We want to sell a plug that installers and office IT people crimp onto their own network cable: the ordinary unshielded eight-way RJ45, good for Cat 5e. They buy it loose by the bag and use it once, indoors and dry, so it has to be cheap. Plan on 20 million a year and keep it under 2 g. The installer has to see the colour order, and that the wires have gone right home, before squeezing the tool.

The cable has eight 24 to 26 AWG copper wires, 0.8 to 1.02 mm over the insulation, in a jacket of up to 6 mm. One stroke of a common hand crimper must finish the job. That tool sets the contacts to height and also has a punch about 16 mm behind the jack's stop face and a small one about 4.8 mm behind it. A 50 N pull on the cable must neither free the plug nor load the wire joints. It should survive 750 matings, carry 1.5 A a contact, withstand 1,000 V between contacts and release with one finger at under 10 N.

It must fit any IEC 60603-7 jack. In mm: contacts at 1.016 pitch and 6.02 ± 0.13 above the underside; body inside the jack 11.68 ± 0.10 wide and 6.60 ± 0.10 high; nose at most 2.34 ahead of the stop face; latch shoulders 5.89 behind it, 6.10 wide and 2.77 ± 0.10 below the body, clearing the jack's catches at 1.53; latch lever 3.25 wide, ending 14.61 to 15.88 behind the stop face. Overall length is 23.11 at most, and height above the underside 8.00 at most once crimped. The jack's spring wires slope at about 24 degrees. We're a connector maker with assembly lines, plating, turning, stamping, die casting, moulding and cable overmoulding, plus the usual toolmakers and material suppliers.

# The design

All sizes are in mm. Lengths run forward from the cable mouth, and heights are above the underside.

## What the jack, the cable and the tool leave open

The jack fixes the outside. Inside, eight wires of up to 1.02 have to lie at 1.016 pitch, so there is no room for full walls between them. Four cases set the rest:

- **Crimping:** one stroke makes eight joints and grips the jacket.
- **Pull:** 50 N goes from the jacket into the body and out through the latch.
- **Release:** the shoulders rise from 2.70 to less than 1.53 below the body, a lift of 1.17.
- **Volume:** 20 million plugs means 160 million contacts. Every extra loose piece adds at least 20 million insertions.

## Choosing the layout

| Question | Chosen | Alternative | Why it loses |
|---|---|---|---|
| Joining the wires | Sliding blades that pierce the insulation | Solder or screws | Eight operations, not one stroke |
| Meeting the copper | Prongs set to either side | Flat prongs in line | They strike a 0.51 solid wire head-on |
| Wire row | One row, one blade shape | Two staggered rows | Two blade lengths |
| Front end | Closed wall, 1.1 thick | Wires passing through | The tool must also trim them flush |
| Gripping the jacket | Wedge moulded on a hinge | Separate clamp | 20 million more pieces to make and fit |
| Latch | Moulded leaf | Metal spring | The same extra pieces |

That leaves two kinds of piece: one housing and eight identical blades.

## Eight joints in one stroke

The wire channels are 1.04 in diameter, centred at height 2.5. Because they overlap, only low ribs part them, with a 0.6 gap between the floor and roof ribs.

As sold, each blade's edge stands at 7.17 and its points at 3.27, which is 0.25 above the channels. The tool drives it down 1.15. The edge ends at 6.02 and the points at 2.12, below the centre of the copper.

The points are 0.52 apart across the wire, just wider than 24 AWG copper. Their coined bevels close that gap to 0.19 at the channel's centre (0.52 − 0.87 × 0.38), so 26 AWG copper is caught too.

Each blade has an arch on either side of its stem. The arches land on two saddles in the slot at height 5.42, which sets the crimp height. Barbs biting 0.15 into each end of the slot's throat hold the blade before and after the stroke.

## Guiding the jack's springs through thin partitions

Grooves 0.58 wide leave partitions of about 0.44. These are hard to fill with plastic, so the saddles tie them together and feed them from below. They stand only 1.2 above the saddles (6.60 − 5.42). Behind the lead-in bevel they run level at 6.60. Dips to 6.10 beside the blades' middle, where melt arrives last, would be easier to fill, but would fall 0.40 below the least height the jack allows. The mould is vented there instead.

Ahead of the blades the grooves deepen from 5.6 to 4.9. A spring sloping at 24 degrees falls about 0.5 between the flat of the contact edge and the front face, from 6.02 to about 5.5. It would touch a floor left at 5.6 and could lift off the gold.

## Keeping a pull away from the joints

The jacket chamber is 9.5 wide and about 4.3 high under the wedge, so a 6 mm round jacket has to be squeezed oval. The punch folds the wedge down about 64 degrees until its ridge catches under a lip. The jacket is then pinched to an estimated 2.6.

The hinge is 0.4 thick and 1.15 long, so its skin strains about 19% (0.2 × 1.12 rad / 1.15). It does this once. Acrylic is clear but would crack at that strain, and polypropylene would fold but is hazy. Polycarbonate is clear and can yield that far.

The small punch sinks a bar onto the wires behind the blades. The bar hangs on webs 0.25 thick at their thinnest and gives a second grip.

## A latch squeezed between two limits

The leaf is 6.1 wide and 1.0 thick at its root, and curves down and rearward into a 3.25 lever. The lever's tip can travel 4.2 before it meets the body. The latch turns roughly about a point 13.1 from the tip and 4.29 from the shoulders, so they lift 1.38 (4.2 × 4.29 / 13.1).

The tip moves about 1 mm per newton, so release takes 3 to 4 N. At the stop, the root sees 65 MPa (4.2 N × 15.7 / 1.02 mm³), or about 2.7% strain.

A 50 N pull compresses the leaf by 8 MPa. The shoulders' centre is 1.25 below the root's, which adds 61 MPa of bending if the jack gives no support. A 0.8 leaf would see 96 MPa from that bending, while a thicker one strains more at every press. I keep 1.0, but both sums are around polycarbonate's yield. The root can hardly sit lower to shorten the pull's arm: its underside is 1.40 below the body and must clear the jack's catches at 1.53. So sample latches must be pulled and pressed before the production mould is made.

## Making 20 million housings and 160 million blades

| Piece | Material | Process | What it asks of the shape |
|---|---|---|---|
| Housing, 1 | Clear polycarbonate | Injection moulding, 16 cavities, one rear slide | Chamber never widens toward the front; latch slopes away from the body; no undercuts from above |
| Blade, 8 | Phosphor bronze, gold finish | Progressive die with coining, then reel-to-reel plating | One flat outline; prongs coined and set in the strip |

At 10 s a shot, 16 cavities need about 3,500 hours a year. The rear slide forms the chamber, the channels and the gap above the latch. The body has 0.5 degrees of draft and the pockets 1.5. The blade slots have none, because they grip.

A recess behind the blades takes out a lump that would be 3.6 thick above the channels. It saves about 0.13 g a plug, or 2.6 tonnes of resin a year.

The blades get nickel all over, then a thin gold flash. Only the contact edge gets 1.27 µm of gold: about 1 mm² instead of more than 13 mm² a blade.

Strip, resin and plating materials are bought. There are no bought components.

## From reel to bag to cable

1. Degate the housing and stand it blade side up.
2. Cut eight blades from their carrier and press them in, prongs first, to 7.17.
3. Check blade height, clear channels and the latch. Leave the wedge up, then bag.
4. The user feeds in the wires until they meet the front wall, looks through the housing and crimps.

## Against the brief

| Target | Verdict |
|---|---|
| Under 2 g | Met: 1.6 g |
| Length; crimped height | Met: 22.6 of 23.11; 7.9 of 8.00. Before crimping the wedge's nubs stand at 8.1 |
| Width in the jack | Met as drawn: 11.59 to 11.68 with draft. The top edge has only 0.01 to spare, so the width must grow by about 0.04 to sit mid-range, and moulded parts must be measured |
| Height in the jack, 6.60 ± 0.10 | Met as drawn: 6.60 at the side walls and along the partitions, between a 1.0 lead-in bevel at the front and a 0.3 one at the rear. Level partitions are harder to fill, so the mould has to prove their crests |
| Contact pitch and height | Met as drawn: 1.016; 6.02 (± 0.13 allowed) |
| Nose and latch sizes | Met as drawn: nose 2.3 (at most 2.34); shoulders 5.89 back, 6.10 wide, 2.70 down (2.67 to 2.87); lever 3.25 wide, ending 14.7 back (14.61 to 15.88). The shoulders' depth must move towards 2.77 to allow for moulding, which leaves only 0.14 of spare release lift |
| Release under 10 N | Force met by calculation: 3 to 4 N. Lift to be tested: only about 0.2 to spare, on a rough pivot estimate |
| 50 N pull | To be tested: about 70 MPa at an unsupported latch root is around polycarbonate's yield; the wedge's hold also needs proof |
| Wires 0.8 to 1.02 | Partly missed: they fit, touching each other at 1.02, but below about 0.9 a touching row misses the outer channels and must be fanned out by hand. Question to the buyer: is that acceptable, or is a loose comb to space thin wires worth up to 20 million more pieces a year? |
| Jacket to 6 | Fits once squeezed oval to about 4.3 high; ease of entry to be tested |
| See the wires; one-stroke crimp | Clear housing; wedge ridge and bar lie about 15.9 and 4.75 behind the stop face, under the punches at 16 and 4.8; crimp to be tested in common tools |
| Cat 5e, 750 matings, 1.5 A, 1,000 V | To be tested, above all the matings, as 65 MPa a press is around polycarbonate's yield |
| Cheap | Not costed: resin, strip, gold and machine time must be priced |

The weak spots still open:

- The latch root's notch is worked hard, in compression at each press and in tension under a pull.
- The partitions fill with little margin, so the mould must prove them first.
- The slide's channel pins are slender; their bending under the melt must be worked out.
- The thick floor may sink, and needs coring if first mouldings do.
- The blades have no over-travel, and their hold on shallow barbs needs a test.

The model below makes no room for a comb. The buyer's answer holds up its release, because a comb would change the housing's inside.

design.py (build123d, millimetres) builds the pieces and their assembly, and ends with product, the parts list, where each made piece names the folder of its shop programs. Its other words: bodies: what moves as one, the first standing still; joints: a tree, each at 0 in the pose drawn; holds_by: the pair that keeps a setting, or hand, or load; stops: copies that meet at the end of a range; order: each copy with the way it comes from, and how far; show: about six seconds of the product at work; stands: false if it is held, hung or bolted down; limbs: a latch, tab or flap that bends as part of its piece; yearly: how many are made in a year; spec: the ratings, loads, sizes and flows of such a product.

FILE: design.py
"""Unshielded 8P8C (RJ45) crimp plug, as sold: blades high, wedge unpressed."""
from math import asin, atan2, degrees, hypot, radians, tan

from build123d import *


# Housing: x runs from the cable mouth to the nose, z up from the underside.
# Faces that mate with an IEC 60603-7 eight-way jack
WIDTH, HEIGHT, REAR_H = 11.68, 6.6, 7.9
WAYS, PITCH, CRIMP_H = 8, 1.016, 6.02
REAR_X, STOP_X, FRONT_X = 7.7, 20.3, 21.4  # step of the raised rear, stop face, front face
GUIDE_W, GUIDE_Z = 0.58, 5.6  # grooves for the jack's spring wires
RELIEF_X, RELIEF_Z = 20.75, 4.9  # ahead of the blades they are deeper, so that a spring at 24 degrees rests on gold
LEAD_IN, CREST_BREAK = 1.0, 0.3  # bevels at the front and rear of the partitions, which run level with the body's top (6.50 to 6.70)
NOSE_L, NOSE_R = 2.3, 0.7
LATCH_W, LEVER_W = 6.1, 3.25
CATCH_X, CATCH_DROP, TIP_X = STOP_X - 5.89, 2.7, STOP_X - 14.7  # locking shoulders (2.67 to 2.87 deep) and lever end

PARTING_Z = 1.5  # also the top of the stop face and of the nose
DRAFT, CORNER_R, EDGE_R = 0.5, 0.4, 0.3
MARK_X, MARK_Y, MARK_D, MARK_DEEP = 1.7, 4.1, 1.5, 0.08  # ejector marks
SEAM, SEAM_W = (2.9, 6.6), 10.8  # step round the window, left by its mould insert

# Latch arm: a curved leaf that lies flat when pressed, so that all its length bends; about 3 N on the tip frees the plug
ROOT_X, ROOT_GAP, LEAF_T, SHOULDER_T = 21.3, 0.4, 1.0, 1.1
LEVER_X, LEVER_DROP, LEVER_GAP = 16.5, 3.2, 4.2  # its start on the leaf, its depth at the shoulders, its tip's travel
LEVER_MID_T, LEVER_T, LEVER_R = 1.4, 1.05, 0.3  # stiff enough to lift the shoulders to 1.3 under the body

# Way of the cable: mouth, jacket chamber, funnel, wire channels
CHAMBER_W, ROOF_Z, ARCH_Z, FLOOR_Z = 9.5, 5.7, 1.9, 1.1
NECK, NECK_Z = (3.7, 4.7), 5.45  # the roof steps down under the wedge
MOUTH_TOP, MOUTH_L, FLARE, FLARE_L = 6.9, 1.6, 0.2, 0.3
CHAMBER_X, FUNNEL_X, CHANNEL_X = 6.8, 9.6, 10.8
CHANNEL_D, CHANNEL_Z, RIB_GAP = 1.04, 2.5, 0.6
EASE = 0.1  # the funnel's ramps run so far past the ribs' crests

# Middle recess and cross groove; pairs are (rear x, front x)
POCKET_W, POCKET_Z, POCKET_DRAFT, POCKET_R = 9.6, 4.1, 1.5, 0.2
RECESS, RECESS_RAMP = (8.1, 13.9), 2.2
GROOVE, LEDGE_X, TOOTH_L, TOOTH_Z = (14.9, 17.1), 16.2, 0.35, 4.9
BAR_W, BAR_FOOT, BAR_H, BAR_DRAFT, BAR_WEB = 7.6, 0.55, 1.0, 5, 0.25  # wire bar at the bottom of the groove

# Jacket wedge in its window
WINDOW, WINDOW_W = (2.7, 6.4), 9.1
WEDGE_X, WEDGE_W = 3.45, 6.9
RIDGE_X, RIDGE_Z, RIDGE_LAND = 4.65, 8.0, 0.4
NUB_X, NUB_Y, NUB_W, NUB_Z, NUB_FOOT = 4.1, 2.0, 0.5, 8.1, 6.0
LIP_RAMP, NUB_PLAY = 0.85, 0.3  # the rear wall slopes down to the lip that catches the ridge
HINGE, HINGE_T, HINGE_R = (5.15, 6.3), 0.4, 0.15  # the web on its nose side

# Blade: x along the plug, y up from the contact edge, z through the strip
BLADE_W, BLADE_H, BLADE_T, BLADE_X, STROKE = 3.8, 3.9, 0.35, 18.9, 1.15
CORNER_W, CORNER_H, STEP_W, HEAD_H, BLADE_R = 0.45, 0.45, 0.08, 1.25, 0.2
PRONG_PITCH, PRONG_GAP, PRONG_L, POINT_L = 0.6, 0.3, 1.0, 0.45
# The stem is slim, and an arch to each side of it seats on a saddle in the slot; the saddles feed the thin partitions
ARCH_W, ARCH_H, ARCH_R = 0.85, 0.6, 0.25
BARB_H, BARB_L, BARB_BITE, BARB_R = 2.6, 0.3, 0.15, 0.1  # on the solid stem, above the prongs' roots
SLOT_PLAY = 0.03
POINT_T, POINT_GAP = 0.08, 0.52  # the points stand 0.52 apart, to either side of 24 AWG copper (0.51)
# Each prong's x, and the side to which it is set (1 the upper)
PRONGS = [(-PRONG_PITCH, 1), (0, -1), (PRONG_PITCH, 1)]

ROW_W = (WAYS - 1) * PITCH + CHANNEL_D
WAY_Y = [(k - (WAYS - 1) / 2) * PITCH for k in range(WAYS)]
PRONG_W, STEM_W = PRONG_PITCH - PRONG_GAP, 3 * PRONG_PITCH - PRONG_GAP
NOSE_DROP, CATCH_GAP = ROOT_GAP + LEAF_T, CATCH_DROP - SHOULDER_T
LEAN = tan(radians(DRAFT))


def block(x0, x1, z):
    """A drafted length of the body from the parting to z, with rounded edges."""
    with BuildPart() as part:
        with BuildSketch(Plane.XY.offset(PARTING_Z)):
            with Locations(((x0 + x1) / 2, 0)):
                RectangleRounded(x1 - x0, WIDTH, CORNER_R)
        extrude(amount=z - PARTING_Z, taper=DRAFT)
        fillet(part.faces().sort_by(Axis.Z)[-1 if z > PARTING_Z else 0].edges(), EDGE_R)
    return part.part


def pocket(x0, x1, width, top, floor, ramp=0):
    """A drafted pocket; with a ramp, its rear wall slopes forward by so much."""
    inset = (top - floor) * tan(radians(POCKET_DRAFT))
    with BuildPart() as part:
        for rear, front, across, z in ((x0, x1, width, top), (x0 + (ramp or inset), x1 - inset, width - 2 * inset, floor)):
            with BuildSketch(Plane.XY.offset(z)):
                with Locations(((rear + front) / 2, 0)):
                    Rectangle(front - rear, across)
        loft()
    return part.part


def trough(x, width, side, bottom):
    """The cable's way at x, without its roof: upright sides on an arched floor."""
    with BuildSketch(Plane.YZ.offset(x)) as sketch:
        with BuildLine():
            Polyline((-width / 2, side), (-width / 2, REAR_H), (width / 2, REAR_H), (width / 2, side))
            ThreePointArc((width / 2, side), (0, bottom), (-width / 2, side))
        make_face()
    return sketch.sketch


def cable_way():
    """The room for the cable, narrowing from the mouth to the channels, which run straight to the front wall."""
    low, high, rise = CHANNEL_Z - RIB_GAP / 2 + EASE, CHANNEL_Z + RIB_GAP / 2 - EASE, LEAN * CHAMBER_X
    neck = (CHAMBER_X, NECK_Z - LEAN * (CHAMBER_X - NECK[1]))
    with BuildPart() as way:
        loft([trough(0, CHAMBER_W + 2 * FLARE, ARCH_Z - FLARE / 2, FLOOR_Z - FLARE / 2),
              trough(FLARE_L, CHAMBER_W, ARCH_Z, FLOOR_Z),
              trough(CHAMBER_X, CHAMBER_W - 2 * rise, ARCH_Z + rise, FLOOR_Z + rise),
              trough(FUNNEL_X, ROW_W + 2 * EASE, low, low - EASE / 2),
              trough(CHANNEL_X, ROW_W - CHANNEL_D / 2, low + EASE / 2, low)], ruled=True)
        with BuildSketch(Plane.XZ):  # the roof: flared at the mouth, stepped under the wedge, then a curved ramp down to the channels
            with BuildLine():
                TangentArc((MOUTH_L, ROOF_Z), (0, MOUTH_TOP), tangent=(-1, LEAN))
                Polyline((MOUTH_L, ROOF_Z), (NECK[0], ROOF_Z - LEAN * (NECK[0] - MOUTH_L)), (NECK[1], NECK_Z), neck)
                TangentArc((CHANNEL_X, high), neck, tangent=(-1, 0.25))
                Polyline((CHANNEL_X, high), (CHANNEL_X, 0), (0, 0), (0, MOUTH_TOP))
            make_face()
        extrude(amount=WIDTH, both=True, mode=Mode.INTERSECT)
        with BuildSketch(Plane.YZ.offset(CHAMBER_X)):  # eight channels between seven low ribs, which rise out of the ramps side by side
            with Locations((0, CHANNEL_Z)):
                Rectangle(ROW_W - CHANNEL_D, RIB_GAP)
                with GridLocations(PITCH, 0, WAYS, 1):
                    Circle(CHANNEL_D / 2)
        extrude(amount=STOP_X - CHAMBER_X)
    return way.part


def leaf_face(root_drop, end_drop):
    """A face of the latch's leaf in (x, z), from its root to the shoulders."""
    return Edge.make_tangent_arc((ROOT_X, -root_drop), (-1, 0), (CATCH_X, -end_drop))


def leaf_z(x):
    """z of the leaf's outer face."""
    return leaf_face(NOSE_DROP, CATCH_DROP).intersect(Plane.YZ.offset(x))[0].Y


def blade_slot():
    """The room for one blade, about its middle; without draft, as it grips the blade."""
    throat, arch, end = STEM_W / 2 + SLOT_PLAY, STEM_W / 2 + ARCH_W - SLOT_PLAY, BLADE_W / 2 + SLOT_PLAY
    saddle_z, pocket_z = CRIMP_H - ARCH_H, CRIMP_H - HEAD_H - 2 * SLOT_PLAY
    right = [(throat, CHANNEL_Z), (throat, saddle_z), (arch, saddle_z), (arch, pocket_z), (end, pocket_z), (end, HEIGHT)]
    reach = POINT_GAP / 2 + POINT_T + SLOT_PLAY
    flank = (reach + BLADE_T / 2) / 2
    with BuildPart() as slot:
        with BuildSketch(Plane.XZ) as section:  # a throat that the barbs bite, two saddles that stop the blade, and a pocket for each end
            Polygon(*right, *[(-x, z) for x, z in right[::-1]], align=None)
            fillet(section.vertices().group_by(Axis.Y)[2], ARCH_R)
        extrude(amount=BLADE_T / 2, both=True)
        for x, side in PRONGS:  # a way in the side wall for each set prong
            with BuildSketch(Plane.XY.offset(CHANNEL_Z)), Locations(Location((x, 0), 90 + 90 * side)):
                Polygon((PRONG_W / 2, 0), (PRONG_W / 2, flank), (0, reach), (-PRONG_W / 2, flank), (-PRONG_W / 2, 0), align=None)
            extrude(amount=HEIGHT - CHANNEL_Z)
    return slot.part


def make_housing():
    with BuildPart() as housing:
        add([block(0, REAR_X, REAR_H), block(REAR_X / 2, FRONT_X, HEIGHT), block(0, STOP_X, 0)])

        # Nose and leaf, whose slope leads the locking shoulders at its end into the jack; then the finger lever
        nose_x = STOP_X + NOSE_L
        with BuildSketch(Plane.XZ) as latch:
            with BuildLine():
                add([leaf_face(ROOT_GAP, CATCH_GAP), leaf_face(NOSE_DROP, CATCH_DROP)])
                Line((CATCH_X, -CATCH_GAP), (CATCH_X, -CATCH_DROP))
                Polyline((ROOT_X, -NOSE_DROP), (nose_x, -NOSE_DROP), (nose_x, PARTING_Z), (LEVER_X, PARTING_Z), (LEVER_X, 0), (ROOT_X, 0))
                TangentArc((ROOT_X, 0), (ROOT_X, -ROOT_GAP), tangent=(1, 0))
            make_face()
            fillet(latch.vertices().sort_by_distance((nose_x, -NOSE_DROP, 0))[0], NOSE_R)
        extrude(amount=LATCH_W / 2, both=True)
        with BuildSketch(Plane.XZ) as lever:
            with BuildLine():
                Polyline((CATCH_X, -LEVER_DROP), (LEVER_X, leaf_z(LEVER_X)), (CATCH_X, -CATCH_GAP),
                         (TIP_X, -LEVER_GAP), (TIP_X, -LEVER_GAP - LEVER_T))
                ThreePointArc((TIP_X, -LEVER_GAP - LEVER_T), ((TIP_X + CATCH_X) / 2, -(LEVER_GAP + CATCH_GAP) / 2 - LEVER_MID_T), (CATCH_X, -LEVER_DROP))
            make_face()
            fillet(lever.vertices().sort_by(Axis.Y)[0], LEVER_R)
        extrude(amount=LEVER_W / 2, both=True)

        # Middle recess, stepped cross groove, and the wedge's window, whose rear wall is grooved to pass the nubs
        base, hinge_z, bar_z = NECK_Z - 0.2, NECK_Z + HINGE_T, CHANNEL_Z + CHANNEL_D / 2 + BAR_WEB
        recess = pocket(*RECESS, POCKET_W, HEIGHT, POCKET_Z, RECESS_RAMP)
        add([recess.fillet(POCKET_R, recess.edges() - recess.faces().sort_by(Axis.Z)[-1].edges()),
             pocket(*GROOVE, POCKET_W, HEIGHT, GUIDE_Z), pocket(GROOVE[0], LEDGE_X, POCKET_W, HEIGHT, bar_z),
             pocket(*WINDOW, WINDOW_W, REAR_H, base, LIP_RAMP), pocket(*SEAM, SEAM_W, REAR_H, REAR_H - MARK_DEEP)], mode=Mode.SUBTRACT)
        with Locations((0, NUB_Y), (0, -NUB_Y)):
            add(pocket(WINDOW[0], RIDGE_X, NUB_W + NUB_PLAY, REAR_H, base), mode=Mode.SUBTRACT)

        with BuildSketch(Plane.XY.offset(bar_z)):
            with Locations(((GROOVE[0] + LEDGE_X) / 2, 0)):
                Rectangle(BAR_FOOT, BAR_W)
        extrude(amount=BAR_H, taper=BAR_DRAFT)

        # Jacket wedge, hinged at the front. Pressed down, its foot pinches the jacket to 2.6 and its ridge goes 0.24 under the lip,
        # so that a pull on the cable turns it against the lip. The long hinge is what gives: its fold moves toward the wall,
        # from where the ridge just clears the lip, and the jacket's push then sends the ridge back under it.
        with BuildSketch(Plane.XZ) as wedge:
            Polygon((WEDGE_X, base), (WINDOW[1], base), (WINDOW[1], hinge_z + HINGE_T), (HINGE[1], hinge_z), (HINGE[0], hinge_z),
                    (RIDGE_X, RIDGE_Z), (RIDGE_X - RIDGE_LAND, RIDGE_Z - RIDGE_LAND / 2), align=None)
            fillet(wedge.vertices().group_by(Axis.Y)[1], HINGE_R)
        extrude(amount=WEDGE_W / 2, both=True)
        with BuildSketch(Plane.XZ.offset(NUB_Y), Plane.XZ.offset(-NUB_Y)):
            Polygon((NUB_X - RIDGE_LAND, NUB_FOOT), (RIDGE_X, NUB_FOOT), (RIDGE_X, NUB_Z), (NUB_X, NUB_Z), align=None)
        extrude(amount=NUB_W / 2, both=True)

        add(cable_way(), mode=Mode.SUBTRACT)

        # The comb: eight guide grooves, each with its relief, a notch in the ledge and a blade's slot.
        # The standard's pitch leaves partitions of 0.44 to 0.67, so the saddles tie them together and feed them from below.
        for x, length, width, z in (((LEDGE_X + FRONT_X) / 2, FRONT_X - LEDGE_X, GUIDE_W, GUIDE_Z),
                                    (FRONT_X, 2 * (FRONT_X - RELIEF_X), GUIDE_W - 2 * LEAN * (GUIDE_Z - RELIEF_Z), RELIEF_Z),
                                    (LEDGE_X, 2 * TOOTH_L, GUIDE_W, TOOTH_Z)):
            with BuildSketch(Plane.XY.offset(z)):
                with Locations((x, 0)), GridLocations(0, PITCH, 1, WAYS):
                    Rectangle(length, width)
            extrude(amount=HEIGHT, taper=-DRAFT, mode=Mode.SUBTRACT)
        slot = blade_slot()
        with Locations(*[(BLADE_X, y) for y in WAY_Y]):
            add(slot, mode=Mode.SUBTRACT)
        with BuildSketch(Plane.XZ):
            Polygon((GROOVE[1] - CREST_BREAK, HEIGHT - 2 * CREST_BREAK), (GROOVE[1] + 2 * CREST_BREAK, HEIGHT + CREST_BREAK),
                    (GROOVE[1] - CREST_BREAK, HEIGHT + CREST_BREAK), align=None)
            Polygon((FRONT_X, HEIGHT - LEAD_IN), (FRONT_X, HEIGHT + LEAD_IN), (FRONT_X - 2 * LEAD_IN, HEIGHT + LEAD_IN), align=None)
        extrude(amount=WAY_Y[-1], both=True, mode=Mode.SUBTRACT)

        with Locations((MARK_X, MARK_Y, REAR_H), (MARK_X, -MARK_Y, REAR_H)):
            Cylinder(MARK_D / 2, 2 * MARK_DEEP, mode=Mode.SUBTRACT)
    return housing.part


def blade_outline():
    """Corners (x, y, radius) round the blade: its top with the contact edge, and its underside with arches, barbs and points."""
    half, stem = BLADE_W / 2, STEM_W / 2
    top = [(half - STEP_W - CORNER_W, 0, BLADE_R), (half - STEP_W, -CORNER_H, 0), (half, -CORNER_H - STEP_W / 2, 0)]
    under = [(half, -HEAD_H, 0), (stem + ARCH_W, -HEAD_H, 0), (stem + ARCH_W, -ARCH_H, ARCH_R), (stem, -ARCH_H, ARCH_R),
             (stem, -BARB_H, BARB_R), (stem + SLOT_PLAY + BARB_BITE, -BARB_H, 0), (stem, -BARB_H - BARB_L, 0),
             (stem, POINT_L - BLADE_H, 0), (PRONG_PITCH, -BLADE_H, 0), (PRONG_PITCH / 2, POINT_L * PRONG_PITCH / PRONG_W - BLADE_H, 0)]
    return [*top[::-1], *[(-x, y, r) for x, y, r in top]], [*[(-x, y, r) for x, y, r in under], (0, -BLADE_H, 0), *under[::-1]]


def point_z(side):
    """The upper face of a prong at its point."""
    return (BLADE_T + POINT_T + side * (POINT_GAP + POINT_T)) / 2


def make_blade():
    root, (top, under) = PRONG_L - BLADE_H, blade_outline()
    with BuildPart() as blade:
        Box(BLADE_W, -root, BLADE_T, align=(Align.CENTER, Align.MAX, Align.MIN))
        for x, side in PRONGS:  # each is coined to a bevel and set aside, so that the copper wedges between them
            with BuildSketch(Plane.YZ.offset(x)):
                Polygon((-BLADE_H, point_z(side) - POINT_T), (root, 0), (root, BLADE_T), (-BLADE_H, point_z(side)), align=None)
            extrude(amount=PRONG_PITCH / 2, both=True)
        with BuildSketch() as plate:
            Polygon(*[(x, y) for x, y, _ in top + under], align=None)
            for x, y, radius in top + under:
                if radius:
                    fillet(plate.vertices().sort_by_distance((x, y, 0))[0], radius)
            with Locations((0, -BLADE_H)), GridLocations(PRONG_PITCH, 0, 2, 1):
                SlotOverall(2 * PRONG_L, PRONG_GAP, rotation=90, mode=Mode.SUBTRACT)
        extrude(amount=2 * BLADE_T, both=True, mode=Mode.INTERSECT)
    return blade.part


LIFT = LEVER_GAP + LEVER_T  # height of the underside; the lever's tip is lowest

if __name__ == "__main__":
    housing, blade = make_housing(), make_blade()
    assembly = Compound(children=[
        Location((0, 0, LIFT)) * housing,  # Housing-1
        *[Location((BLADE_X, y + BLADE_T / 2, LIFT + CRIMP_H + STROKE), (90, 0, 0)) * blade for y in WAY_Y],  # Blade
    ])

BLADES = [f"Blade-{k + 1}" for k in range(WAYS)]
CRIMPS = [f"crimp {k + 1}" for k in range(WAYS)]

# The leaf bends along its length; the latch is taken to turn about one point, with the same lift, until the lever's tip meets the underside
PIVOT_X = 18.7
PIVOT_DROP = -leaf_z(PIVOT_X) - LEAF_T / 2
REACH = (LEVER_GAP - PIVOT_DROP, PIVOT_X - TIP_X)
LATCH_SWING = round(degrees(atan2(*REACH) + asin(PIVOT_DROP / hypot(*REACH))), 1)
# The wedge is taken to turn about the wall end of its hinge until its ridge lies under the roof
FOLD_X, FOLD_Z = (HINGE[0] + WINDOW[1]) / 2, NECK_Z + HINGE_T / 2
WEDGE_SWING = round(degrees(atan2(RIDGE_Z - FOLD_Z, FOLD_X - RIDGE_X)))

product = {
    "name": "RJ45 (8P8C) crimp plug, Cat 5e",
    "yearly": 20_000_000,
    "pieces": {"Housing": {"folder": "housing", "material": "PC", "finish": "clear"},
               "Blade": {"folder": "blade", "material": "phosphor bronze", "finish": "gold"}},
    "bodies": {"housing": ["Housing-1"], **{name.lower(): [name] for name in BLADES}},
    # A blade is driven down once by the crimping tool and can't go back; at 0 only its barbs hold it
    "joints": [{"name": crimp, "type": "slide", "on": "housing", "moves": name.lower(), "at": [BLADE_X, y, LIFT + CRIMP_H], "axis": [0, 0, -1],
                "range": [0, STROKE], "holds_by": [name, "Housing-1"]} for crimp, name, y in zip(CRIMPS, BLADES, WAY_Y)],
    "limbs": [{"name": "latch", "of": "Housing-1", "box": [[TIP_X - 1, -LATCH_W, -LIFT - 1], [PIVOT_X, LATCH_W, -ROOT_GAP / 2]],
               "at": [PIVOT_X, 0, LIFT - PIVOT_DROP], "axis": [0, 1, 0], "range": [0, LATCH_SWING]},
              # The wedge is no spring: it is folded once, takes a set, and stays caught under the lip
              {"name": "wedge", "of": "Housing-1", "box": [[WEDGE_X + 0.05, -WEDGE_W / 2 - 0.1, NECK_Z - 0.2], [FOLD_X, WEDGE_W / 2 + 0.1, NUB_Z + 0.1]],
               "at": [FOLD_X, 0, LIFT + FOLD_Z], "axis": [0, -1, 0], "range": [0, WEDGE_SWING]}],
    "stops": [{"joint": "latch", "at": LATCH_SWING, "between": ["latch", "Housing-1"]},
              *[{"joint": crimp, "at": STROKE, "between": [name, "Housing-1"]} for crimp, name in zip(CRIMPS, BLADES)]],
    "order": [{"put": ["Housing-1"]}, {"put": BLADES, "from": [0, 0, 1], "travel": 5}],
    "show": [{"move": {**{crimp: STROKE for crimp in CRIMPS}, "wedge": WEDGE_SWING}, "seconds": 2},
             {"move": {"latch": LATCH_SWING}, "seconds": 1.2}, {"move": {"latch": 0}, "seconds": 0.6},
             {"move": {"latch": LATCH_SWING}, "seconds": 1.2}, {"move": {"latch": 0}, "seconds": 1}],
    "stands": False,  # it hangs on its cable, or sits in a jack
    "spec": {"size": [STOP_X + NOSE_L, WIDTH, None], "grams": 1.6,
             # The 50 N that the latch must hold: both shoulders share it, here it is put on one
             "loads": [{"on": "Housing-1", "newtons": 50, "way": [1, 0, 0], "at": [CATCH_X, (LATCH_W + LEVER_W) / 4, LIFT - CATCH_DROP + 0.5]}]},
}
